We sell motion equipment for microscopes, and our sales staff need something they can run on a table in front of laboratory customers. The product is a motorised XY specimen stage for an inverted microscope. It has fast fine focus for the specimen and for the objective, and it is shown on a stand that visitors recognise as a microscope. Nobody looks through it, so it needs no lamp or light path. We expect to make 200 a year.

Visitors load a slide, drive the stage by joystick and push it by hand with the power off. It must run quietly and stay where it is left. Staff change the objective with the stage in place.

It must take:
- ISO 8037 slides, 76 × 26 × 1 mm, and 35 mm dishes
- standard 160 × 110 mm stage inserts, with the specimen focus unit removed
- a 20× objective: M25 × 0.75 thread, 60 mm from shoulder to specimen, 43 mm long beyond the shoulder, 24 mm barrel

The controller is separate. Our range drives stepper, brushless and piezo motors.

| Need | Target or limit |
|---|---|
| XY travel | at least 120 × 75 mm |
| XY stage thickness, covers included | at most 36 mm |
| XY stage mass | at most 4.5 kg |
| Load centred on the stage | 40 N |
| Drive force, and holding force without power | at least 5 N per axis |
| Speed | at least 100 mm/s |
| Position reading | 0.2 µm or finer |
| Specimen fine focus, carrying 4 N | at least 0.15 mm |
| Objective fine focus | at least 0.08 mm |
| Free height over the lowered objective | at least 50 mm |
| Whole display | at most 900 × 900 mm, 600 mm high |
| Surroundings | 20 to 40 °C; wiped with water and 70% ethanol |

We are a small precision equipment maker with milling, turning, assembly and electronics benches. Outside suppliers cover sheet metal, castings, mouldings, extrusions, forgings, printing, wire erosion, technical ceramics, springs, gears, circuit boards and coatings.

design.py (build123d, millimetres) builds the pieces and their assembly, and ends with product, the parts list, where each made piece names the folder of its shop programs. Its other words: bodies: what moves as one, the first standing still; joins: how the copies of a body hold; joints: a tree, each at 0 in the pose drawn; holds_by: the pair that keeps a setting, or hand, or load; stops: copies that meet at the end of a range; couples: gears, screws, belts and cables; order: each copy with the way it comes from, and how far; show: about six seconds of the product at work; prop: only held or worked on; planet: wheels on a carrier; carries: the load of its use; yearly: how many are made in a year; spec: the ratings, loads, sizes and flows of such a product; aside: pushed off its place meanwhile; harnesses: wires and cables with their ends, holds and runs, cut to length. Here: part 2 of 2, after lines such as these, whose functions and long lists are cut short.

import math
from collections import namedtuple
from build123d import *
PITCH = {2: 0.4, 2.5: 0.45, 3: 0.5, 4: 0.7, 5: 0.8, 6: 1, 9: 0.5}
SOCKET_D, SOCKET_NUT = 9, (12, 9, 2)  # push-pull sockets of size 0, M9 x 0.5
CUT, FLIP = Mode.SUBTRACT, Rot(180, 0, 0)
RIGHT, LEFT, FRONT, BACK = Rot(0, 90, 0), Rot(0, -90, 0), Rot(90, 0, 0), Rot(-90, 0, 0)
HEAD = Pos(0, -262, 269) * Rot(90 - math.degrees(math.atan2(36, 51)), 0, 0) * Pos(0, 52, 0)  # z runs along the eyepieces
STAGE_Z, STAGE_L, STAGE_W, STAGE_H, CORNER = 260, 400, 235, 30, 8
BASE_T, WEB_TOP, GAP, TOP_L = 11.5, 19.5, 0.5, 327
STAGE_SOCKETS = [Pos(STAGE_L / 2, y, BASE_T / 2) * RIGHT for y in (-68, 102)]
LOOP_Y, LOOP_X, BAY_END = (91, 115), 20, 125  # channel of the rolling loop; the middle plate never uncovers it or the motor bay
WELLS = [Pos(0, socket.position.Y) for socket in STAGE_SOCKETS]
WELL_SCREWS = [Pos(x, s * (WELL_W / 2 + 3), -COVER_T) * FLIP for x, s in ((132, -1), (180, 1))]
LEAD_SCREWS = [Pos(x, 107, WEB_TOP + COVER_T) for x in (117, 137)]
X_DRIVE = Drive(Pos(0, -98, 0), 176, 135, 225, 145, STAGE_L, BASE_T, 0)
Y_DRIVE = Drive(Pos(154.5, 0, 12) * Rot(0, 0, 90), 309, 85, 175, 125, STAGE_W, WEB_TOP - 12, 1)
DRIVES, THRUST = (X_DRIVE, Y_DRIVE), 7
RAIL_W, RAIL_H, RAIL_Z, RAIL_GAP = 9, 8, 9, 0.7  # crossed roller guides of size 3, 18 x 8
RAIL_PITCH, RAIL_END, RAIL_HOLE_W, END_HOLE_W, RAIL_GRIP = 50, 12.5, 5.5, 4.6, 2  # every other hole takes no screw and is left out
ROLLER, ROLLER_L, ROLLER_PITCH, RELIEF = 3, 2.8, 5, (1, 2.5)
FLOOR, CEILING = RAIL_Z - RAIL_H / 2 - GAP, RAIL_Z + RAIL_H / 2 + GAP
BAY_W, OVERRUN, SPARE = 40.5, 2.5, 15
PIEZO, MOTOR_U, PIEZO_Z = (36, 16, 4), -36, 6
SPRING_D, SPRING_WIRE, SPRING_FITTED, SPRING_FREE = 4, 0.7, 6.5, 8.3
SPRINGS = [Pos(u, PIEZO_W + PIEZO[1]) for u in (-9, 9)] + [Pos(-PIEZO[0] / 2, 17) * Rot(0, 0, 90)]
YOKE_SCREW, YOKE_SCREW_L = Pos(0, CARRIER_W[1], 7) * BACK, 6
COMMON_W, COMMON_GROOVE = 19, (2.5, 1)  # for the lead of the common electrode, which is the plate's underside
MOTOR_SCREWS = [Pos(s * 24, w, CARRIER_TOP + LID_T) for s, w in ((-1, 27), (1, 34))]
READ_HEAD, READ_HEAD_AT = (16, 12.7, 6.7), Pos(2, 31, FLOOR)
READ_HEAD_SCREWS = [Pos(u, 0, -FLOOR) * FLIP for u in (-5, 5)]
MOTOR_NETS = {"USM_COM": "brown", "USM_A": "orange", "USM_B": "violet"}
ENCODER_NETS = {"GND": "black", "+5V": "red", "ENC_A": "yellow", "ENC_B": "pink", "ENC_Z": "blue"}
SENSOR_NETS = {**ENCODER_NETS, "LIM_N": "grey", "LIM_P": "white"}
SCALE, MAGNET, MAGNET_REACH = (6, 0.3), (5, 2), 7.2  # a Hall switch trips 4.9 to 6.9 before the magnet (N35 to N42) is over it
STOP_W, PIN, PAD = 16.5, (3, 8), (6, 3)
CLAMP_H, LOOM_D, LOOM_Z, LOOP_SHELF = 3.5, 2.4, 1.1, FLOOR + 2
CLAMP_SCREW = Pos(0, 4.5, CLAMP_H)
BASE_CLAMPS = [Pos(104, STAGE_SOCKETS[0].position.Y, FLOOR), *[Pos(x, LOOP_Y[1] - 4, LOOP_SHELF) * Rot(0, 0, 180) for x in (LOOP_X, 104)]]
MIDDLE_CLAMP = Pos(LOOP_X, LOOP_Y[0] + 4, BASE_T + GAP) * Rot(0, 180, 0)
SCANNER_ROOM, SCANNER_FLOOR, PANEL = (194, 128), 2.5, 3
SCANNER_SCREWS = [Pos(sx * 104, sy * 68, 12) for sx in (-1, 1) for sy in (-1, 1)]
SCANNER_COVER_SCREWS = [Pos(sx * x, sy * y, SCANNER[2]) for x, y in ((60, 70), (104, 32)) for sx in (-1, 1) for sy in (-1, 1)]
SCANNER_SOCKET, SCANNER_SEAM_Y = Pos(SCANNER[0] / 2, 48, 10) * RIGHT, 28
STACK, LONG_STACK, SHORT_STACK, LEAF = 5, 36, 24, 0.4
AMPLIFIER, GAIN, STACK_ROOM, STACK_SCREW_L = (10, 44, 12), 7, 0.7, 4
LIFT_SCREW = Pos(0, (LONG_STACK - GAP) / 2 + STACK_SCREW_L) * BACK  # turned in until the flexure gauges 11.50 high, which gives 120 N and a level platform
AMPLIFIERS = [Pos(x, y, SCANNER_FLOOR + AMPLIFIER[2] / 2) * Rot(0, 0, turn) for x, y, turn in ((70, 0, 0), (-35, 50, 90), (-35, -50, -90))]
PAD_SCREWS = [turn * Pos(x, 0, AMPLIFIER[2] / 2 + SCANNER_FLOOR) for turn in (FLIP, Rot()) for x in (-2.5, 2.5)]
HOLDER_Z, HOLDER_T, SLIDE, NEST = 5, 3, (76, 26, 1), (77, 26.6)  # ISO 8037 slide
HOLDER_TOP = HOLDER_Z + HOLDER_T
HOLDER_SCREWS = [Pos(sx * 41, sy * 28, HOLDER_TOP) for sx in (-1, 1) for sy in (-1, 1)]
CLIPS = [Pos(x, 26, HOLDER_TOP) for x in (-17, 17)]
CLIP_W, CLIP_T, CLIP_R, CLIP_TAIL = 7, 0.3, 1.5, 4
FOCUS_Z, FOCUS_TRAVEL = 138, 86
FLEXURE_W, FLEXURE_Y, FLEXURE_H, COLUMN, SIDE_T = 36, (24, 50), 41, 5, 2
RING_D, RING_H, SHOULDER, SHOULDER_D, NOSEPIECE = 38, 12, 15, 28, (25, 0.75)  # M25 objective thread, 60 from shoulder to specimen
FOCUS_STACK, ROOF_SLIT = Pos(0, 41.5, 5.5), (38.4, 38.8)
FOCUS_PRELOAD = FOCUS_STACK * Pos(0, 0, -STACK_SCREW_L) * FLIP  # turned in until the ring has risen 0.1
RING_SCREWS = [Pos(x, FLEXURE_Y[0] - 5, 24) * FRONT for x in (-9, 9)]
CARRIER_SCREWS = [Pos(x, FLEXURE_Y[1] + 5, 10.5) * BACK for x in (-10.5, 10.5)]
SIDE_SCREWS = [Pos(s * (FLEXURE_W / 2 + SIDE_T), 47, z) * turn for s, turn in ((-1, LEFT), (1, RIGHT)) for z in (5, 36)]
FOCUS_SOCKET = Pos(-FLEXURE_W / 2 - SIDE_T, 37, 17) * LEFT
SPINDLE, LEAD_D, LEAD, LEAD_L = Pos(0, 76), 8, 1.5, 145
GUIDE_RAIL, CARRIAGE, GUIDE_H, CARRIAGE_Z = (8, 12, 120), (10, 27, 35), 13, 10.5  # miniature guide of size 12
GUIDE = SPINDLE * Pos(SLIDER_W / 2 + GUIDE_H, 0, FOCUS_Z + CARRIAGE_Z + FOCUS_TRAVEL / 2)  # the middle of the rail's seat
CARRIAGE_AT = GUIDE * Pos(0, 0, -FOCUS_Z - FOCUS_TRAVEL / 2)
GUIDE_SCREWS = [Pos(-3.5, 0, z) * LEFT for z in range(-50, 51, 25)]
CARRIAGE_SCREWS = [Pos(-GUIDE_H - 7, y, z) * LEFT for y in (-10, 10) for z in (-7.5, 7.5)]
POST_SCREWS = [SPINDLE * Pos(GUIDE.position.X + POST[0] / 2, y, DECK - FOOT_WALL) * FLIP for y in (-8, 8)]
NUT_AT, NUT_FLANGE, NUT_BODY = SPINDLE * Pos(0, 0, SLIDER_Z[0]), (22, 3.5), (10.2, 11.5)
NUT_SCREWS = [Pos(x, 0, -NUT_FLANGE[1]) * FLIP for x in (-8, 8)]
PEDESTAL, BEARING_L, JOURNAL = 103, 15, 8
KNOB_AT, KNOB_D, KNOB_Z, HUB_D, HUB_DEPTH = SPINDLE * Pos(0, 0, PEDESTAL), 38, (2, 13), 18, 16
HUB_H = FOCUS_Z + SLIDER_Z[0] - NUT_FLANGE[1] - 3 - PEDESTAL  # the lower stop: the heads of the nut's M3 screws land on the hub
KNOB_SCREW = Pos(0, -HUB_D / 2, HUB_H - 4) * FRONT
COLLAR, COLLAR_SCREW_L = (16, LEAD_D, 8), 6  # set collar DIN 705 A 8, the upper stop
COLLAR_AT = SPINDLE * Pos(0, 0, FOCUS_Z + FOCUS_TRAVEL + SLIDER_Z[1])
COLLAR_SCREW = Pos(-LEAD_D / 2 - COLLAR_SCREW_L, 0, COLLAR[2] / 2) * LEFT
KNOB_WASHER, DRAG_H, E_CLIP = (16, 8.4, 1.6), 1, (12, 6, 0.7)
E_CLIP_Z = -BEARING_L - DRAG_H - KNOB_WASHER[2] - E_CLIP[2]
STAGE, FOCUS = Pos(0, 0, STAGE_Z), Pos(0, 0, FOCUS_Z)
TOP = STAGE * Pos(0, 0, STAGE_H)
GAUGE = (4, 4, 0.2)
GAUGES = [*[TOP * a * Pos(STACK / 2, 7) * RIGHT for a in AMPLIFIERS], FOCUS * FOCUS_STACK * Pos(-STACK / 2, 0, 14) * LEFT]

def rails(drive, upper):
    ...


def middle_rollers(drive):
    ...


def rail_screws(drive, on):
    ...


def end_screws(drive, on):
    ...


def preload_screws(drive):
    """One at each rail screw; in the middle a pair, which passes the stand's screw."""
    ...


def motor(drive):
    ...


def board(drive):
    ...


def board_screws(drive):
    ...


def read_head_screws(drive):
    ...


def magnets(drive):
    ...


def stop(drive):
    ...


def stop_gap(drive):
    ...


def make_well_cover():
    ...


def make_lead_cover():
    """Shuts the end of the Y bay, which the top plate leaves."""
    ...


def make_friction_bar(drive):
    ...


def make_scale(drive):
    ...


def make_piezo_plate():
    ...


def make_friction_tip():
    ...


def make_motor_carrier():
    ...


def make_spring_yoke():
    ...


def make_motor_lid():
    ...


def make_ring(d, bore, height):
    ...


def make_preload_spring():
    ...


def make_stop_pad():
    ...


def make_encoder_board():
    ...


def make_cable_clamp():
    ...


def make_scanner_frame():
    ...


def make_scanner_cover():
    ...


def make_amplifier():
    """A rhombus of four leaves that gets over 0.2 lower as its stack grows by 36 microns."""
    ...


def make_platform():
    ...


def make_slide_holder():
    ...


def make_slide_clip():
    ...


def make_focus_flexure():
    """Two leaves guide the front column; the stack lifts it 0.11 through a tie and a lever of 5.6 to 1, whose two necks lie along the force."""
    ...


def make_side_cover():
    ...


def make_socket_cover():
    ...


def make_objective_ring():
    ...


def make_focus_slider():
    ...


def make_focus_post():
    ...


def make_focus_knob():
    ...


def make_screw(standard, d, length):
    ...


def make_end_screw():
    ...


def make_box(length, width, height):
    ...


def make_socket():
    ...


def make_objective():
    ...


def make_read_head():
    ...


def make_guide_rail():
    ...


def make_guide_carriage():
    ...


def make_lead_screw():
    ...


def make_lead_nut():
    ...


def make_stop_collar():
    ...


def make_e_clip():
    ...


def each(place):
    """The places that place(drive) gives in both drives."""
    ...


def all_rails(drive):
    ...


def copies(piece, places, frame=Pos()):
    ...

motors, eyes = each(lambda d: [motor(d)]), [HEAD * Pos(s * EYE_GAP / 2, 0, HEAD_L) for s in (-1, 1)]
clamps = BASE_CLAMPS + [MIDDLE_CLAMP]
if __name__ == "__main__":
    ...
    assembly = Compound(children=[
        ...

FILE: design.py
        *copies(make_end_screw(), each(lambda d: end_screws(d, all_rails(d)))),  # End screw
        *copies(make_screw("ISO4026", 4, 8), each(preload_screws)),  # Preload screw
        STAGE * motor(X_DRIVE) * make_friction_bar(X_DRIVE),  # X friction bar-1
        STAGE * motor(Y_DRIVE) * make_friction_bar(Y_DRIVE),  # Y friction bar-1
        *copies(make_motor_carrier(), motors),  # Motor carrier
        *copies(make_piezo_plate(), motors),  # Piezo plate
        *copies(make_friction_tip(), motors),  # Friction tip
        *copies(make_spring_yoke(), motors),  # Spring yoke
        *copies(make_screw("ISO4026", 3, YOKE_SCREW_L), [m * YOKE_SCREW for m in motors]),  # Yoke screw
        *copies(make_motor_lid(), motors),  # Motor lid
        *copies(make_preload_spring(), [m * at * Pos(0, 0, PIEZO_Z + SPRING_D / 2) * BACK for m in motors for at in SPRINGS]),  # Preload spring
        *copies(make_screw("ISO7380", 2.5, 10), [m * screw for m in motors for screw in MOTOR_SCREWS]),  # Motor screw
        *copies(make_encoder_board(), each(lambda d: [board(d)])),  # Encoder board
        *copies(make_screw("ISO7380", 2.5, 6), each(board_screws)),  # Board screw
        *copies(make_read_head(), each(lambda d: [d.frame * READ_HEAD_AT])),  # Read head
        *copies(make_screw("ISO10642", 2, 8), each(read_head_screws)),  # Read head screw
        STAGE * X_DRIVE.frame * READ_HEAD_AT * Pos(0, 0, CEILING - FLOOR) * make_scale(X_DRIVE),  # X scale-1
        STAGE * Y_DRIVE.frame * READ_HEAD_AT * Pos(0, 0, CEILING - FLOOR) * make_scale(Y_DRIVE),  # Y scale-1
        *copies(make_ring(MAGNET[0], 0, MAGNET[1]), each(magnets)),  # Limit magnet
        *copies(make_ring(PIN[0], 0, PIN[1]), each(lambda d: [stop(d) * Pos(0, 0, GAP)])),  # Stop pin
        *copies(make_stop_pad(), each(lambda d: [stop(d) * Pos(s * stop_gap(d) / 2) for s in (-1, 1)])),  # Stop pad
        *copies(make_cable_clamp(), clamps, STAGE),  # Cable clamp
        *copies(make_screw("ISO7380", 2.5, 8), [clamp * CLAMP_SCREW for clamp in clamps], STAGE),  # Clamp screw
        *copies(make_socket(), STAGE_SOCKETS, STAGE),  # Stage socket
        *copies(make_well_cover(), WELLS, STAGE),  # Well cover
        STAGE * make_lead_cover(),  # Lead cover-1
        *copies(make_screw("ISO7380", 2.5, 6), [well * screw for well in WELLS for screw in WELL_SCREWS] + LEAD_SCREWS, STAGE),  # Lid screw
        TOP * make_scanner_frame(),  # Scanner frame-1
        TOP * make_scanner_cover(),  # Scanner cover-1
        TOP * make_platform(),  # Platform-1
        *copies(make_amplifier(), AMPLIFIERS, TOP),  # Lift flexure
        *copies(make_box(STACK, LONG_STACK, STACK), [a * Pos(0, -GAP / 2, -STACK / 2) for a in AMPLIFIERS], TOP),  # Lift stack
        *copies(make_screw("ISO4026", 3, STACK_SCREW_L), [TOP * a * LIFT_SCREW for a in AMPLIFIERS] + [FOCUS * FOCUS_PRELOAD]),  # Stack screw
        *copies(make_screw("ISO10642", 2, 5), [a * screw for screw in PAD_SCREWS for a in AMPLIFIERS], TOP),  # Flexure screw
        *copies(make_screw("ISO4762", 4, 20), SCANNER_SCREWS, TOP),  # Scanner screw
        *copies(make_screw("ISO10642", 2, 6), [TOP * s for s in SCANNER_COVER_SCREWS] + [FOCUS * s for s in SIDE_SCREWS]),  # Cover screw
        *copies(make_socket(), [TOP * SCANNER_SOCKET, FOCUS * FOCUS_SOCKET]),  # Scanner socket
        *copies(make_ring(*SOCKET_NUT), [TOP * SCANNER_SOCKET * Pos(0, 0, -PANEL) * FLIP, FOCUS * FOCUS_SOCKET * Pos(0, 0, -SIDE_T) * FLIP]),  # Socket nut
        TOP * make_slide_holder(),  # Slide holder-1
        *copies(make_screw("ISO10642", 3, 6), HOLDER_SCREWS, TOP),  # Holder screw
        *copies(make_slide_clip(), CLIPS, TOP),  # Slide clip
        *copies(make_ring(7, 3.2, 0.5), [clip * Pos(0, 0, CLIP_T) for clip in CLIPS], TOP),  # Wave washer
        *copies(make_screw("ISO7380", 3, 4), [clip * Pos(0, 0, CLIP_T + 0.5) for clip in CLIPS], TOP),  # Clip screw
        TOP * Pos(0, 0, HOLDER_TOP - SLIDE[2]) * make_box(*SLIDE),  # Glass slide-1
        FOCUS * make_focus_flexure(),  # Focus flexure-1
        FOCUS * FOCUS_STACK * make_box(STACK, STACK, SHORT_STACK),  # Focus stack-1
        *copies(make_box(*GAUGE), GAUGES),  # Strain gauge
        FOCUS * make_side_cover(),  # Side cover-1
        FOCUS * make_socket_cover(),  # Socket cover-1
        FOCUS * make_objective_ring(),  # Objective ring-1
        FOCUS * Pos(0, 0, SHOULDER) * make_objective(),  # Objective-1
        FOCUS * make_focus_slider(),  # Focus slider-1
        *copies(make_screw("ISO4762", 3, 10), RING_SCREWS + CARRIER_SCREWS, FOCUS),  # Focus screw
        make_focus_post(),  # Focus post-1
        *copies(make_screw("ISO4762", 5, 20), POST_SCREWS),  # Post screw
        GUIDE * make_guide_rail(),  # Focus rail-1
        FOCUS * CARRIAGE_AT * make_guide_carriage(),  # Focus carriage-1
        *copies(make_screw("ISO4762", 3, 10), [GUIDE * s for s in GUIDE_SCREWS] + [FOCUS * CARRIAGE_AT * s for s in CARRIAGE_SCREWS]),  # Guide screw
        KNOB_AT * make_focus_knob(),  # Focus knob-1
        KNOB_AT * KNOB_SCREW * make_screw("ISO4026", 4, 5),  # Knob screw-1
        KNOB_AT * Pos(0, 0, HUB_H - HUB_DEPTH) * make_lead_screw(),  # Lead screw-1
        COLLAR_AT * make_stop_collar(),  # Stop collar-1
        COLLAR_AT * COLLAR_SCREW * make_screw("ISO4026", 4, COLLAR_SCREW_L),  # Collar screw-1
        FOCUS * NUT_AT * make_lead_nut(),  # Lead nut-1
        *copies(make_screw("ISO4762", 3, 10), NUT_SCREWS, FOCUS * NUT_AT),  # Flange screw
        KNOB_AT * Pos(0, 0, -BEARING_L - DRAG_H) * make_ring(*KNOB_WASHER[:2], DRAG_H),  # Drag washer-1
        KNOB_AT * Pos(0, 0, E_CLIP_Z + E_CLIP[2]) * make_ring(*KNOB_WASHER),  # Knob washer-1
        KNOB_AT * Pos(0, 0, E_CLIP_Z) * make_e_clip(),  # Knob clip-1
    ])


def n(piece, first, last=0):
    return [f"{piece}-{k}" for k in range(first, (last or first) + 1)]


def made(material, finish, *pieces, **more):
    return {p: {"folder": p.lower().replace(" ", "_"), "material": material, "finish": finish, **more} for p in pieces}


def put(pieces, way, travel=30):
    return {"put": [pieces] if isinstance(pieces, str) else pieces, "from": way, "travel": travel}


def group(name, first, *steps):
    return {"group": name, "steps": [{"put": [first]}, *steps]}


def point(place, *offset):
    return list((place * Pos(*offset)).position)


def outward(place):
    return list(place.z_axis.direction)


UP, DOWN, EAST, WEST, NORTH, SOUTH = [0, 0, 1], [0, 0, -1], [1, 0, 0], [-1, 0, 0], [0, 1, 0], [0, -1, 0]


def fit_lower(k, axis, screws):
    """Rails, motor, read head, board and pads go into the plate under drive k."""
    two = (2 * k - 1, 2 * k)
    return [put(n(f"{axis} rail", 1, 2), UP), put(n("Rail screw", *screws), DOWN), put(n("Stop pad", *two), UP), put(n("Motor carrier", k), UP),
            group(f"{axis} oscillator", f"Piezo plate-{k}", put(n("Friction tip", k), UP)), put(f"@{axis} oscillator", UP),
            *[put(pieces, UP) for pieces in (n("Spring yoke", k), n("Preload spring", 3 * k - 2, 3 * k), n("Motor lid", k), n("Motor screw", *two), n("Read head", k))],
            put(n("Yoke screw", k), outward(DRIVES[k - 1].frame * YOKE_SCREW)), put(n("Read head screw", *two), DOWN), put(n("Encoder board", k), UP), put(n("Board screw", *two), UP)]


def fit_upper(k, axis, screws):
    """Rails, friction bar, scale, magnets and pin go under the plate over drive k."""
    return [put(n("Stop pin", k), DOWN), put(n(f"{axis} rail", 3, 4), DOWN), put(n("Rail screw", *screws), UP),
            put([f"{axis} friction bar-1", f"{axis} scale-1", *n("Limit magnet", 2 * k - 1, 2 * k)], DOWN)]


def fit_end_screws(before, *ways):
    return [put([f"End screw-{before + k}" for k in ks], way, 90) for ks, way in zip(((1, 4, 5, 8), (2, 3, 6, 7)), ways)]


def fit_lift(k):
    side, end = (outward(AMPLIFIERS[k - 1] * turn) for turn in (RIGHT, BACK))
    return [group(f"lift {k}", f"Lift flexure-{k}", put(f"Lift stack-{k}", side), put(f"Stack screw-{k}", end), put(f"Strain gauge-{k}", side)), put(f"@lift {k}", UP)]


def threads(places, d, start, end, pitch=None, male=False):
    return [{"male": male, "d": d, "pitch": pitch or PITCH[d], "from": point(at, 0, 0, start), "to": point(at, 0, 0, end)} for at in places]


def slide(name, on, moves, at, axis, low, high, **more):
    return {"name": name, "type": "slide", "on": on, "moves": moves, "at": at, "axis": axis, "range": [low, high], **more}


def soldered(copy, place, pins, by="solder", **more):
    """Leads soldered at (x, y) on a place, which leave along its z."""
    return {"on": copy, "by": by, "at": point(place), "out": outward(place), "pins": {str(k): point(place, *pin) for k, pin in enumerate(pins, 1)}, **more}


def cups(copy, socket, count):
    return soldered(copy, socket * Pos(0, 0, -6) * FLIP, [Vector(2.2, 0).rotate(Axis.Z, 360 * k / count) for k in range(count)])


def row(count, pitch):
    return [(0, (k - (count - 1) / 2) * pitch) for k in range(count)]


def wires(nets, start, end, amps, first=1):
    return [[net, f"{start}.{first + k}", f"{end}.{1 + k}", f"AWG32 PTFE flex 600 V {colour}", amps] for k, (net, colour) in enumerate(dict(nets).items())]


def clamped(k):
    clamp = STAGE * (BASE_CLAMPS + [MIDDLE_CLAMP])[k - 1]
    return {"by": f"Cable clamp-{k}", "at": point(clamp, 0, 0, LOOM_Z), "along": WEST if k == 4 else EAST, "after": f"Clamp screw-{k}"}


def glued(copy, at, along, **more):
    return {"by": "glue", "on": copy, "at": at, "along": along, **more}


def axis_harness(k, name, plate, holds, run):
    """The motor's leads pass the board by; in the socket its two phases lie between USM_COM and GND."""
    frame, (common, *phases) = STAGE * DRIVES[k - 1].frame, MOTOR_NETS.items()
    onward, piezo = outward(frame * RIGHT), frame * Pos(MOTOR_U, COMMON_W, PIEZO_Z)
    top = piezo * Pos(0, 0, PIEZO[2] + 0.4)
    ends = {"board": {"board": f"Encoder board-{k}", "ref": "J1"},
            "phases": {"on": f"Piezo plate-{k}", "by": "solder", "at": point(top, 9, 3, 0.5), "out": onward, "pins": {"1": point(top, -9, 4), "2": point(top, 9, 2)}},
            "common": {"on": f"Piezo plate-{k}", "by": "solder", "at": point(piezo, 14, 0, -0.4), "out": onward, "after": f"Friction tip-{k}"},
            "socket": {**cups(f"Stage socket-{k}", STAGE * STAGE_SOCKETS[k - 1], 10), "after": "Clamp screw-1"}}
    lane = {place: glued(plate, point(frame, u, 14.5, FLOOR + 0.8), onward) for place, u in (("motor", 12), ("side", 56))}
    return {"name": name, "after": f"Board screw-{2 * k}", "ends": ends, "holds": {**lane, "join": {"at": point(frame, 80, 28, FLOOR + 1.5), "along": onward}, **holds},
            "runs": [["phases", 50, point(top, 29, 1, 0.6), "motor"], ["common", 35, "motor"],
                     {"via": ["motor", 45, "side", 29, "join"], "cover": "twisted"}, ["board", 17, "join", *run, "socket"]],
            "wires": wires([common], "socket", "common", 0.2) + wires(phases, "socket", "phases", 0.2, 2) + wires(SENSOR_NETS, "socket", "board", 0.2, 4)}


def read_head_harness(k, name):
    outlet = STAGE * DRIVES[k - 1].frame * READ_HEAD_AT * Pos(READ_HEAD[0] / 2, 0, 3) * RIGHT
    ends = {"board": {"board": f"Encoder board-{k}", "ref": "J2"}, "head": soldered(f"Read head-{k}", outlet, row(5, 0.7), "lead")}
    return {"name": name, "after": f"Board screw-{2 * k}", "ends": ends, "runs": [["board", 13, "head"]], "wires": wires(ENCODER_NETS, "board", "head", 0.2)}


def stack_ends(k, stack, place):
    """Stack and gauge come with their leads, and with the joints sealed."""
    return {f"stack{k}": soldered(stack, place * Pos(0, 0, STACK / 2), row(2, 3), "lead"),
            f"gauge{k}": soldered(f"Strain gauge-{k}", GAUGES[k - 1] * Pos(0, 0, GAUGE[2]), row(4, 1), "lead")}


def stack_wires(*stacks):
    return [wire for k in stacks for wire in wires(STACK_NETS, "socket", f"stack{k}", 0.1) + wires(GAUGE_NETS, "socket", f"gauge{k}", 0.01, 3)]


def act(name, joint, grip, at, by, curve):
    return {"act": name, "joint": joint, "from": curve[0][0], "to": curve[-1][0], "grip": grip, "at": at, "hold": "Stand foot-1", "by": by, "curve": curve, "source": "worked"}


STACK_NETS, GAUGE_NETS = {"PZT+": "red", "PZT-": "black"}, {"EXC+": "orange", "EXC-": "brown", "SIG+": "blue", "SIG-": "white"}
# The controller, which is no part of the product, supplies and limits all current; its cable screens earth the housings through the sockets' shells
HARNESSES = [
    read_head_harness(1, "X read head"),
    read_head_harness(2, "Y read head"),
    axis_harness(1, "X axis", "Base plate-1", {"clamp": clamped(1)}, [25, "clamp", 92]),
    # Laid and clamped in the middle plate on the bench; this then stands on edge behind the base while the tail is clamped there, and is folded down over the loop
    axis_harness(2, "Y axis", "Middle plate-1",
                 {**{name: glued("Middle plate-1", point(STAGE, x, 95, 15.5), WEST) for name, x in (("under", 104), ("groove", 50))}, "moving": clamped(4), "fixed": clamped(2), "outlet": clamped(3)},
                 [36, point(STAGE, 124, 93, 16.5), "under", 55, "groove", 31, "moving", 108, *[point(STAGE, LOOP_X - x, y, z) for x, y, z in ((41, 95, 9), (50, 103, 8.5), (41, 111, 8))],
                  "fixed", 85, "outlet", 92]),
    {"name": "Z scanner", "after": "Socket nut-1",
     "ends": {"socket": cups("Scanner socket-1", TOP * SCANNER_SOCKET, 6),
              **{name: end for k, at in enumerate(AMPLIFIERS, 1) for name, end in stack_ends(k, f"Lift stack-{k}", TOP * at * Pos(0, 13) * RIGHT).items()}},
     "holds": {"split": {"at": point(TOP, 88, 48, 8), "along": WEST},
               **{name: glued("Scanner frame-1", point(TOP, x, y, SCANNER_FLOOR + 1.3), along)
                  for name, x, y, along in (("right", 84, 28, SOUTH), ("back", -20, 60, WEST), ("corner", 84, -40, SOUTH), ("front", 0, -60, WEST))}},
     "runs": [["socket", 18, "split", 22, "right", 69, "corner", 96, "front"], ["split", 110, "back"],
              ["right", 23, "stack1"], ["right", 28, "gauge1"], ["back", 33, "stack2"], ["back", 27, "gauge2"], ["front", 27, "stack3"], ["front", 33, "gauge3"]],
     "wires": stack_wires(1, 2, 3)},
    # The socket is soldered with its cover held off; the slack is then coiled beside the stack
    {"name": "Objective scanner", "after": "Strain gauge-4",
     "ends": {"socket": cups("Scanner socket-2", FOCUS * FOCUS_SOCKET, 6), **stack_ends(4, "Focus stack-1", FOCUS * FOCUS_STACK * Pos(0, 0, 8) * LEFT)},
     "runs": [["socket", 60, *[point(FOCUS, x, 35.5, 17 + s * z) for x, z in ((2, 2), (9, 6), (2, 9), (-7, 8))], end] for end, s in (("stack4", -1), ("gauge4", 1))],
     "wires": stack_wires(4)},
]
X_END, Y_END = (drive.travel / 2 + OVERRUN for drive in DRIVES)
X_AT, Y_AT = (point(STAGE * drive.frame, 0, drive.span / 2, RAIL_Z) for drive in DRIVES)
ALUMINIUM, BLACK, WHITE = "aluminium 6061-T6", "black anodised", "#e6e9ee paint"
SOCKET_THREAD, FOCUS_TURN = threads([Pos()], SOCKET_D, 0, -6, male=True), 360 / LEAD

product = {
    "name": "Ultrasonic piezo XY microscope stage on a demonstration stand",
    "yearly": 200,
    "pieces": {
        **made(ALUMINIUM, BLACK, "Base plate", "Middle plate", "Top plate", "Scanner frame", "Scanner cover", "Platform", "Slide holder",
               "Side cover", "Socket cover", "Objective ring", "Focus slider", "Eyepiece"),
        **made("aluminium 7075-T6", BLACK, "Focus flexure"),
        **made("aluminium 5052-H32", BLACK, "Well cover", "Lead cover"),
        **made("brass C360", "nickel", "Focus knob"),
        **made("ceramic Al2O3", "white ceramic", "X friction bar", "Y friction bar", "Friction tip"),
        **made("ceramic PZT", "silver", "Piezo plate"),
        **made("PEEK", "#b9a888 plastic", "Motor carrier"),
        **made("PET", "white plastic", "Motor lid"),
        **made("rubber PU", "black rubber", "Stop pad"),
        **made("stainless steel 304", "stainless steel", "Preload spring", "Spring yoke"),
        **made("FR4", "green plastic", "Encoder board"),
        **made("PA12", "black plastic", "Cable clamp"),
        **made("stainless steel 17-4PH", "stainless steel", "Lift flexure"),
        **made("stainless spring steel 301", "stainless steel", "Slide clip", flexible=True),
        **made(ALUMINIUM, WHITE, "Focus post"),
        **made("aluminium A356", WHITE, "Stand foot", "Pillar"),
        **made("cast polyurethane", WHITE, "Tower cap", "Binocular head", "Condenser housing"),
        **made("aluminium 5052-H32", "#dde1e8 paint", "Plinth plate"),
        **made("foamed PVC", "#c4f0fb plastic", "Plinth slab"),
        **{name: {"bought": kind} for name, kind in {
            "Plinth screw": "ISO4762 M6x40", "Pillar screw": "ISO4762 M5x20", "Cap screw": "TAPPING 4.2x16", "Housing screw": "ISO4762 M4x20",
            "Stage screw": "ISO4762 M4x16", "Rail screw": "ISO7380 M4x8", "Preload screw": "ISO4026 M4x8", "Motor screw": "ISO7380 M2.5x10",
            "Board screw": "ISO7380 M2.5x6", "Clamp screw": "ISO7380 M2.5x8", "Limit magnet": "MAGNET 5x2", "Stack screw": "ISO4026 M3x4",
            "Flexure screw": "ISO10642 M2x5", "Scanner screw": "ISO4762 M4x20", "Cover screw": "ISO10642 M2x6", "Holder screw": "ISO10642 M3x6",
            "Clip screw": "ISO7380 M3x4", "Focus screw": "ISO4762 M3x10", "Post screw": "ISO4762 M5x20",
            "Yoke screw": "ISO4026 M3x6", "Read head screw": "ISO10642 M2x8", "Lid screw": "ISO7380 M2.5x6", "Guide screw": "ISO4762 M3x10",
            "Flange screw": "ISO4762 M3x10", "Knob screw": "ISO4026 M4x5", "Collar screw": "ISO4026 M4x6", "Knob washer": "ISO7089 M8", "Knob clip": "DIN6799 6"}.items()},
        **{name: {"bought": f"wave spring washer {size}", "material": "stainless steel", "finish": "stainless steel"}
           for name, size in (("Wave washer", "3.2 x 7 x 0.1, 10 N at 0.5 high"), ("Drag washer", "8.4 x 16 x 0.2, 20 N at 1 high"))},
        "Plinth washer": {"bought": "body washer M6, 30 x 6.4 x 1.5", "material": "steel", "finish": "zinc steel"},
        "Stop pin": {"bought": "grooved pin ISO 8745 3x8", "material": "steel", "finish": "steel"},
        **{part: {"bought": "miniature ball guide MGN12C, preloaded, rail 120 long", "material": "steel", "finish": "steel", "threads": taps}
           for part, taps in (("Focus rail", []), ("Focus carriage", threads(CARRIAGE_SCREWS, 3, -7, -11)))},
        "Lead screw": {"bought": f"rolled lead screw Tr8 x 1.5, {LEAD_L} long", "material": "stainless steel", "finish": "stainless steel",
                       "threads": threads([Pos()], LEAD_D, HUB_DEPTH, LEAD_L, LEAD, True)},
        "Lead nut": {"bought": "flanged lead screw nut Tr8 x 1.5", "material": "bronze", "finish": "bronze", "threads": threads([Pos()], LEAD_D, -NUT_FLANGE[1], NUT_BODY[1], LEAD)},
        "Stop collar": {"bought": "set collar DIN 705 A 8", "material": "steel", "finish": "zinc steel",
                        "threads": threads([COLLAR_SCREW], 4, (COLLAR[0] - LEAD_D) / 2 - COLLAR_SCREW_L, -COLLAR_SCREW_L)},
        "End screw": {"bought": "flat head screw DIN 921 M2.5x5", "material": "steel", "finish": "blackened steel", "threads": threads([Pos()], 2.5, 0, -5, male=True)},
        **{f"{axis} rail": {"bought": f"crossed roller guide rail, size 3, hardened and ground, {drive.rail} long", "material": "steel", "finish": "steel",
                            "threads": threads(rail_screws(drive, [Pos()]), 4, -RAIL_GRIP, -RAIL_GRIP - RAIL_H) + threads(end_screws(drive, [Pos()]), 2.5, 0, -6)}
           for axis, drive in zip("XY", DRIVES)},
        "Read head": {"bought": "optical encoder read head with leads, for 20 um scale at 2 gap, 0.1 um ABZ push-pull, 5 V 100 mA", "material": "aluminium", "finish": BLACK,
                      "grams": 4, "threads": threads(READ_HEAD_SCREWS, 2, -FLOOR, -FLOOR - 5)},
        **{f"{axis} {part}": {"bought": f"crossed roller cage, 3 mm rollers, {drive.cage} long", "material": "steel", "finish": "steel"}
           for axis, drive in zip("XY", DRIVES) for part in ("roller cage", "roller")},
        **{f"{axis} scale": {"bought": f"reflective encoder scale tape, 20 um pitch with index mark, {drive.travel + SPARE} long", "material": "stainless steel", "finish": "gold"} for axis, drive in zip("XY", DRIVES)},
        "Stage socket": {"bought": "push-pull panel socket, size 0, 10 pins, 200 V", "material": "brass", "finish": "blackened steel", "grams": 5, "threads": SOCKET_THREAD},
        "Scanner socket": {"bought": "push-pull panel socket, size 0, 6 pins, 250 V", "material": "brass", "finish": "nickel", "grams": 5, "threads": SOCKET_THREAD},
        "Socket nut": {"bought": "slotted ring nut M9 x 0.5", "material": "brass", "finish": "nickel", "threads": threads([Pos()], SOCKET_D, 0, SOCKET_NUT[2])},
        "Lift stack": {"bought": "piezo stack actuator 5x5x36 with steel end caps, sealed, with leads, 120 V, 36 um", "material": "ceramic", "finish": "#9a6a3a plastic", "grams": 7},
        "Focus stack": {"bought": "piezo stack actuator 5x5x24 with steel end caps, sealed, with leads, 120 V, 24 um", "material": "ceramic", "finish": "#9a6a3a plastic", "grams": 4.7},
        "Strain gauge": {"bought": "foil strain gauge, full bridge, 1000 ohm, sealed, with leads", "material": "polyimide", "finish": "#c98a2b plastic"},
        "Objective": {"bought": "microscope objective 20x, long working distance 16, M25 thread, 60 parfocal", "material": "brass", "finish": "chrome", "grams": 100,
                      "threads": threads([Pos()], NOSEPIECE[0], 0, -4.5, NOSEPIECE[1], True)},
        "Eye lens": {"bought": "lens 24 x 3", "material": "glass", "finish": "clear", "grams": 3},
        "Glass slide": {"bought": "microscope slide 76 x 26 x 1", "material": "glass", "finish": "clear", "grams": 5, "prop": True},
    },
    "bodies": {
        "stand": ["Plinth slab-1"],
        "x carriage": ["Middle plate-1", *n("X rail", 3, 4), *n("Y rail", 1, 2), *n("Rail screw", 11, 28), *n("End screw", 5, 12), *n("Preload screw", 7, 10),
                       "X friction bar-1", "X scale-1", *n("Limit magnet", 1, 2), "Stop pin-1", *n("Stop pad", 3, 4), "Motor carrier-2", "Piezo plate-2",
                       "Friction tip-2", "Motor lid-2", *n("Preload spring", 4, 6), *n("Motor screw", 3, 4), "Encoder board-2",
                       *n("Board screw", 3, 4), "Cable clamp-4", "Clamp screw-4", "Spring yoke-2", "Yoke screw-2", "Read head-2", *n("Read head screw", 3, 4),
                       "Lead cover-1", *n("Lid screw", 5, 6)],
        "y carriage": ["Top plate-1", *n("Y rail", 3, 4), *n("Rail screw", 29, 36), *n("End screw", 13, 16), "Y friction bar-1", "Y scale-1",
                       *n("Limit magnet", 3, 4), "Stop pin-2", "Scanner frame-1", "Scanner cover-1", *n("Scanner screw", 1, 4), *n("Cover screw", 1, 8),
                       *n("Lift flexure", 1, 3), *n("Lift stack", 1, 3), *n("Stack screw", 1, 3), *n("Flexure screw", 1, 12), "Scanner socket-1",
                       "Socket nut-1", *n("Strain gauge", 1, 3), "Platform-1", "Slide holder-1", *n("Holder screw", 1, 4), *n("Wave washer", 1, 2), *n("Clip screw", 1, 2)],
        **{f"{axis.lower()} cage {k}": [f"{axis} roller cage-{k}"] for axis in "XY" for k in (1, 2)},
        **{f"{axis.lower()} roller {k}": [f"{axis} roller-{k}"] for axis in "XY" for k in (1, 2)},
        "left clip": ["Slide clip-1"],
        "right clip": ["Slide clip-2"],
        "specimen": ["Glass slide-1"],
        "focus slider": ["Focus slider-1", "Focus flexure-1", "Focus stack-1", "Side cover-1", "Socket cover-1", *n("Cover screw", 9, 12), "Scanner socket-2",
                         *n("Focus screw", 1, 4), "Strain gauge-4", "Stack screw-4", "Socket nut-2", "Objective ring-1", "Objective-1",
                         "Focus carriage-1", *n("Guide screw", 6, 9), "Lead nut-1", *n("Flange screw", 1, 2)],
        "focus knob": ["Focus knob-1", "Lead screw-1", "Knob screw-1", "Knob clip-1", "Stop collar-1", "Collar screw-1"],
    },
    "joins": [
        *[[f"Friction tip-{k}", f"Piezo plate-{k}", "glue"] for k in (1, 2)],
        *[[f"{axis} friction bar-1", f"{axis} rail-3", "glue"] for axis in "XY"],
        *[[piece, "Base plate-1", "glue"] for piece in n("Stop pad", 1, 2)],
        *[[piece, "Middle plate-1", "glue"] for piece in ("X scale-1", *n("Limit magnet", 1, 2), *n("Stop pad", 3, 4))],
        *[[piece, "Top plate-1", "glue"] for piece in ("Y scale-1", *n("Limit magnet", 3, 4))],
        ["Stop pin-1", "Middle plate-1", "press"], ["Stop pin-2", "Top plate-1", "press"],
        *[[f"Lift stack-{k}", f"Lift flexure-{k}", "glue"] for k in (1, 2, 3)], ["Focus stack-1", "Focus flexure-1", "glue"],  # at one end, so that nothing can pull on a stack
        *[[f"Stack screw-{k}", flexure, "glue"] for k, flexure in enumerate([*n("Lift flexure", 1, 3), "Focus flexure-1"], 1)],  # thread locker
        *[[screw, "Slide holder-1", "glue"] for screw in n("Clip screw", 1, 2)],
        *[[f"Eye lens-{k}", f"Eyepiece-{k}", "glue"] for k in (1, 2)], *[[f"Eyepiece-{k}", "Binocular head-1", "glue"] for k in (1, 2)],
        *[[f"Yoke screw-{k}", f"Motor carrier-{k}", "glue"] for k in (1, 2)], *[[socket, "Base plate-1", "glue"] for socket in n("Stage socket", 1, 2)],  # thread locker
        ["Binocular head-1", "Tower cap-1", "glue"], *[[f"Strain gauge-{k}", stack, "glue"] for k, stack in enumerate([*n("Lift stack", 1, 3), "Focus stack-1"], 1)],
    ],
    "joints": [
        slide("x", "stand", "x carriage", X_AT, EAST, -X_END, X_END, holds_by=["Friction tip-1", "X friction bar-1"]),
        slide("y", "x carriage", "y carriage", Y_AT, NORTH, -Y_END, Y_END, holds_by=["Friction tip-2", "Y friction bar-1"]),
        *[slide(f"x cage {k}", "stand", f"x cage {k}", point(STAGE * at), EAST, -X_END / 2, X_END / 2) for k, at in enumerate(rails(X_DRIVE, True), 1)],
        *[slide(f"y cage {k}", "x carriage", f"y cage {k}", point(STAGE * at), NORTH, -Y_END / 2, Y_END / 2) for k, at in enumerate(rails(Y_DRIVE, True), 1)],
        *[{"name": f"{axis} roller {k}", "type": "hinge", "on": f"{axis} cage {k}", "moves": f"{axis} roller {k}", "at": point(at), "axis": outward(at)}
          for axis, drive in zip("xy", DRIVES) for k, at in enumerate(middle_rollers(drive), 1)],
        {"name": "focus knob", "type": "hinge", "on": "stand", "moves": "focus knob", "at": point(KNOB_AT, 0, 0, -BEARING_L / 2), "axis": DOWN,
         "range": [0, FOCUS_TRAVEL * FOCUS_TURN], "holds_by": ["Drag washer-1", "Focus knob-1"]},
        slide("focus", "stand", "focus slider", point(FOCUS * CARRIAGE_AT, -GUIDE_RAIL[0] / 2), UP, 0, FOCUS_TRAVEL),
        *[{"name": name, "type": "hinge", "on": "y carriage", "moves": name, "at": point(TOP * CLIPS[k]), "axis": axis, "range": [-98, 98],
           "holds_by": [f"Wave washer-{k + 1}", f"Slide clip-{k + 1}"]} for k, (name, axis) in enumerate((("left clip", DOWN), ("right clip", UP)))],
        slide("specimen", "y carriage", "specimen", point(TOP, 0, 0, HOLDER_TOP), UP, 0, 20, comes_out=True, holds_by="hand", after={"left clip": 90, "right clip": 90}),
    ],
    "stops": [
        {"joint": "x", "at": X_END, "between": ["Stop pin-1", "Stop pad-1"]}, {"joint": "x", "at": -X_END, "between": ["Stop pin-1", "Stop pad-2"]},
        {"joint": "y", "at": Y_END, "between": ["Stop pin-2", "Stop pad-3"]}, {"joint": "y", "at": -Y_END, "between": ["Stop pin-2", "Stop pad-4"]},
        {"joint": "focus", "at": 0, "between": ["Flange screw-1", "Focus knob-1"]}, {"joint": "focus", "at": FOCUS_TRAVEL, "between": ["Focus slider-1", "Stop collar-1"]},
    ],
    "couples": [{"follows": f"{axis.lower()} {part} {k}", "drive": axis.lower(), "ratio": ratio, "friction": True, "planet": True, "between": [f"{axis} roller-{k}", f"{axis} rail-{rail}"]}
                for axis in "XY" for k in (1, 2) for part, ratio, rail in (("cage", 0.5, k), ("roller", (-1) ** k * math.degrees(1 / ROLLER), k + 2))]
               + [{"follows": "focus", "drive": "focus knob", "ratio": 1 / FOCUS_TURN, "between": ["Lead nut-1", "Lead screw-1"]}],
    "order": [
        group("stand", "Stand foot-1", put("Pillar-1", UP), put(n("Pillar screw", 1, 4), DOWN, 80),
              group("spindle", "Focus knob-1", put("Lead screw-1", UP), put("Knob screw-1", SOUTH)),
              put("@spindle", UP), put("Drag washer-1", DOWN), put("Knob washer-1", DOWN), put("Knob clip-1", WEST, 15),
              group("post", "Focus post-1", put(["Focus rail-1", "Focus carriage-1"], WEST), put(n("Guide screw", 3, 5), WEST),
                    {**put(n("Guide screw", 1, 2), WEST), "aside": {"Focus carriage-1": [0, 0, 50]}}),
              put("@post", UP), put(n("Post screw", 1, 2), DOWN, 80),
              put("Condenser housing-1", DOWN, 70), put(n("Housing screw", 1, 2), DOWN, 80),
              group("head", "Binocular head-1", put(n("Eyepiece", 1, 2), outward(HEAD)), put(n("Eye lens", 1, 2), outward(HEAD)),
                    put("Tower cap-1", outward(HEAD * FLIP))),
              put("@head", UP), put(n("Cap screw", 1, 2), DOWN, 190)),
        {"put": ["Plinth slab-1"]}, put("Plinth plate-1", UP), put("@stand", UP), put(n("Plinth washer", 1, 4), DOWN), put(n("Plinth screw", 1, 4), DOWN, 60),
        group("objective scanner", "Focus flexure-1", put("Focus stack-1", WEST), put("Stack screw-4", DOWN), put("Strain gauge-4", WEST),
              group("socket side", "Socket cover-1", put("Scanner socket-2", WEST), put("Socket nut-2", EAST)), put("@socket side", WEST), put("Side cover-1", EAST),
              put(n("Cover screw", 9, 10), WEST), put(n("Cover screw", 11, 12), EAST), put("Objective ring-1", SOUTH), put(n("Focus screw", 1, 2), SOUTH, 50),
              put("Focus slider-1", NORTH), put(n("Focus screw", 3, 4), NORTH), put("Lead nut-1", DOWN), put(n("Flange screw", 1, 2), DOWN), put("Objective-1", UP)),
        put("@objective scanner", UP, LEAD_L), put(n("Guide screw", 6, 9), WEST, 40), put("Stop collar-1", UP), put("Collar screw-1", WEST),
        group("top", "Top plate-1", *fit_upper(2, "Y", (29, 36))),
        group("middle", "Middle plate-1", *fit_upper(1, "X", (11, 20)), *fit_lower(2, "Y", (21, 28)), put("Cable clamp-4", DOWN), put("Clamp screw-4", DOWN),
              put("Lead cover-1", UP), put(n("Lid screw", 5, 6), UP), put("@top", UP), put(n("Y roller cage", 1, 2) + n("Y roller", 1, 2), SOUTH, 200), *fit_end_screws(8, SOUTH, NORTH),
              put(n("Preload screw", 7, 10), WEST, 45)),
        group("stage", "Base plate-1", *fit_lower(1, "X", (1, 10)), put(n("Stage socket", 1, 2), EAST), put(n("Cable clamp", 1, 3), UP), put(n("Clamp screw", 1, 3), UP),
              put("@middle", UP), put(n("X roller cage", 1, 2) + n("X roller", 1, 2), EAST, 300), *fit_end_screws(0, WEST, EAST),
              put(n("Preload screw", 1, 6), SOUTH, 45), put(n("Well cover", 1, 2), DOWN), put(n("Lid screw", 1, 4), DOWN)),
        put("@stage", UP), put(n("Stage screw", 1, 3), UP, 45),
        group("z scanner", "Scanner frame-1", *fit_lift(1), *fit_lift(2), *fit_lift(3),
              put(n("Flexure screw", 1, 6), DOWN), put("Scanner socket-1", EAST), put("Socket nut-1", WEST, 10), put("Platform-1", UP), put(n("Flexure screw", 7, 12), UP),
              put("Scanner cover-1", UP), put(n("Cover screw", 1, 8), UP)),
        put("@z scanner", UP), put(n("Scanner screw", 1, 4), UP),
        put("Slide holder-1", UP), put(n("Holder screw", 1, 4), UP), put("Glass slide-1", UP),
        put(n("Slide clip", 1, 2), UP), put(n("Wave washer", 1, 2), UP), put(n("Clip screw", 1, 2), UP),
    ],
    "show": [{"move": {"focus knob": 85 * FOCUS_TURN}, "seconds": 2}, {"move": {"x": 67.5}, "seconds": 0.8}, {"move": {"y": 42.5}, "seconds": 0.6},
             {"move": {"x": -67.5}, "seconds": 1.2}, {"move": {"y": -42.5}, "seconds": 0.8}, {"move": {"x": 0, "y": 0}, "seconds": 0.8}],
    "harnesses": HARNESSES,
    "carries": [{"on": ["Top plate-1"], "newtons": 50}, {"on": ["Slide holder-1"], "newtons": 5}],
    "spec": {
        "work": [{"drive": axis, "by": "motor", "out": axis, "travel": drive.travel, "newtons": THRUST, "rated": THRUST} for axis, drive in zip("xy", DRIVES)],
        "mates": [["Top plate-1", "stage opening"], ["Glass slide-1", "slide"], ["Objective ring-1", "M25 nosepiece"], ["Objective-1", "M25 objective"]],
        "wetted": ["Glass slide-1"], "meets": ["water", "ethanol"], "range_c": [20, 40],
        "acts": [
            act("swing clip aside", "left clip", "Slide clip-1", point(TOP * CLIPS[0], 0, -23, 2.2), [["Wave washer-1", "Slide clip-1"]], [[0, 0.5], [30, 0.5], [90, 0.35]]),
            act("lift slide", "specimen", "Glass slide-1", point(TOP, 0, -SLIDE[1] / 2, HOLDER_TOP - SLIDE[2] / 2), [], [[0, 0.05], [20, 0.05]]),
            act("push unpowered stage in x", "x", "Middle plate-1", point(STAGE, -STAGE_L / 2, 0, 22), [["Friction tip-1", "X friction bar-1"], *n("Preload spring", 1, 2)],
                [[0, 11], [1, 10], [X_DRIVE.travel / 2, 10]]),
            act("push unpowered stage in y", "y", "Top plate-1", point(STAGE, 0, -STAGE_W / 2, 25), [["Friction tip-2", "Y friction bar-1"], *n("Preload spring", 4, 5)],
                [[0, 10], [1, 9], [Y_DRIVE.travel / 2, 9]]),
            act("turn focus knob", "focus knob", "Focus knob-1", point(KNOB_AT, 0, 0, sum(KNOB_Z) / 2), ["Drag washer-1", ["Focus knob-1", "Stand foot-1"], ["Lead screw-1", "Lead nut-1"]],
                [[0, 50], [10, 40], [720, 40]]),
            {"act": "plug in controller cable", "mate": "push-pull plug", "at": point(STAGE * STAGE_SOCKETS[0], 0, 0, 10), "hold": "Stage socket-1", "by": ["contacts"],
             "curve": [[0, 0], [2, 20], [6, 15]], "source": "worked"},
        ],
    },
}
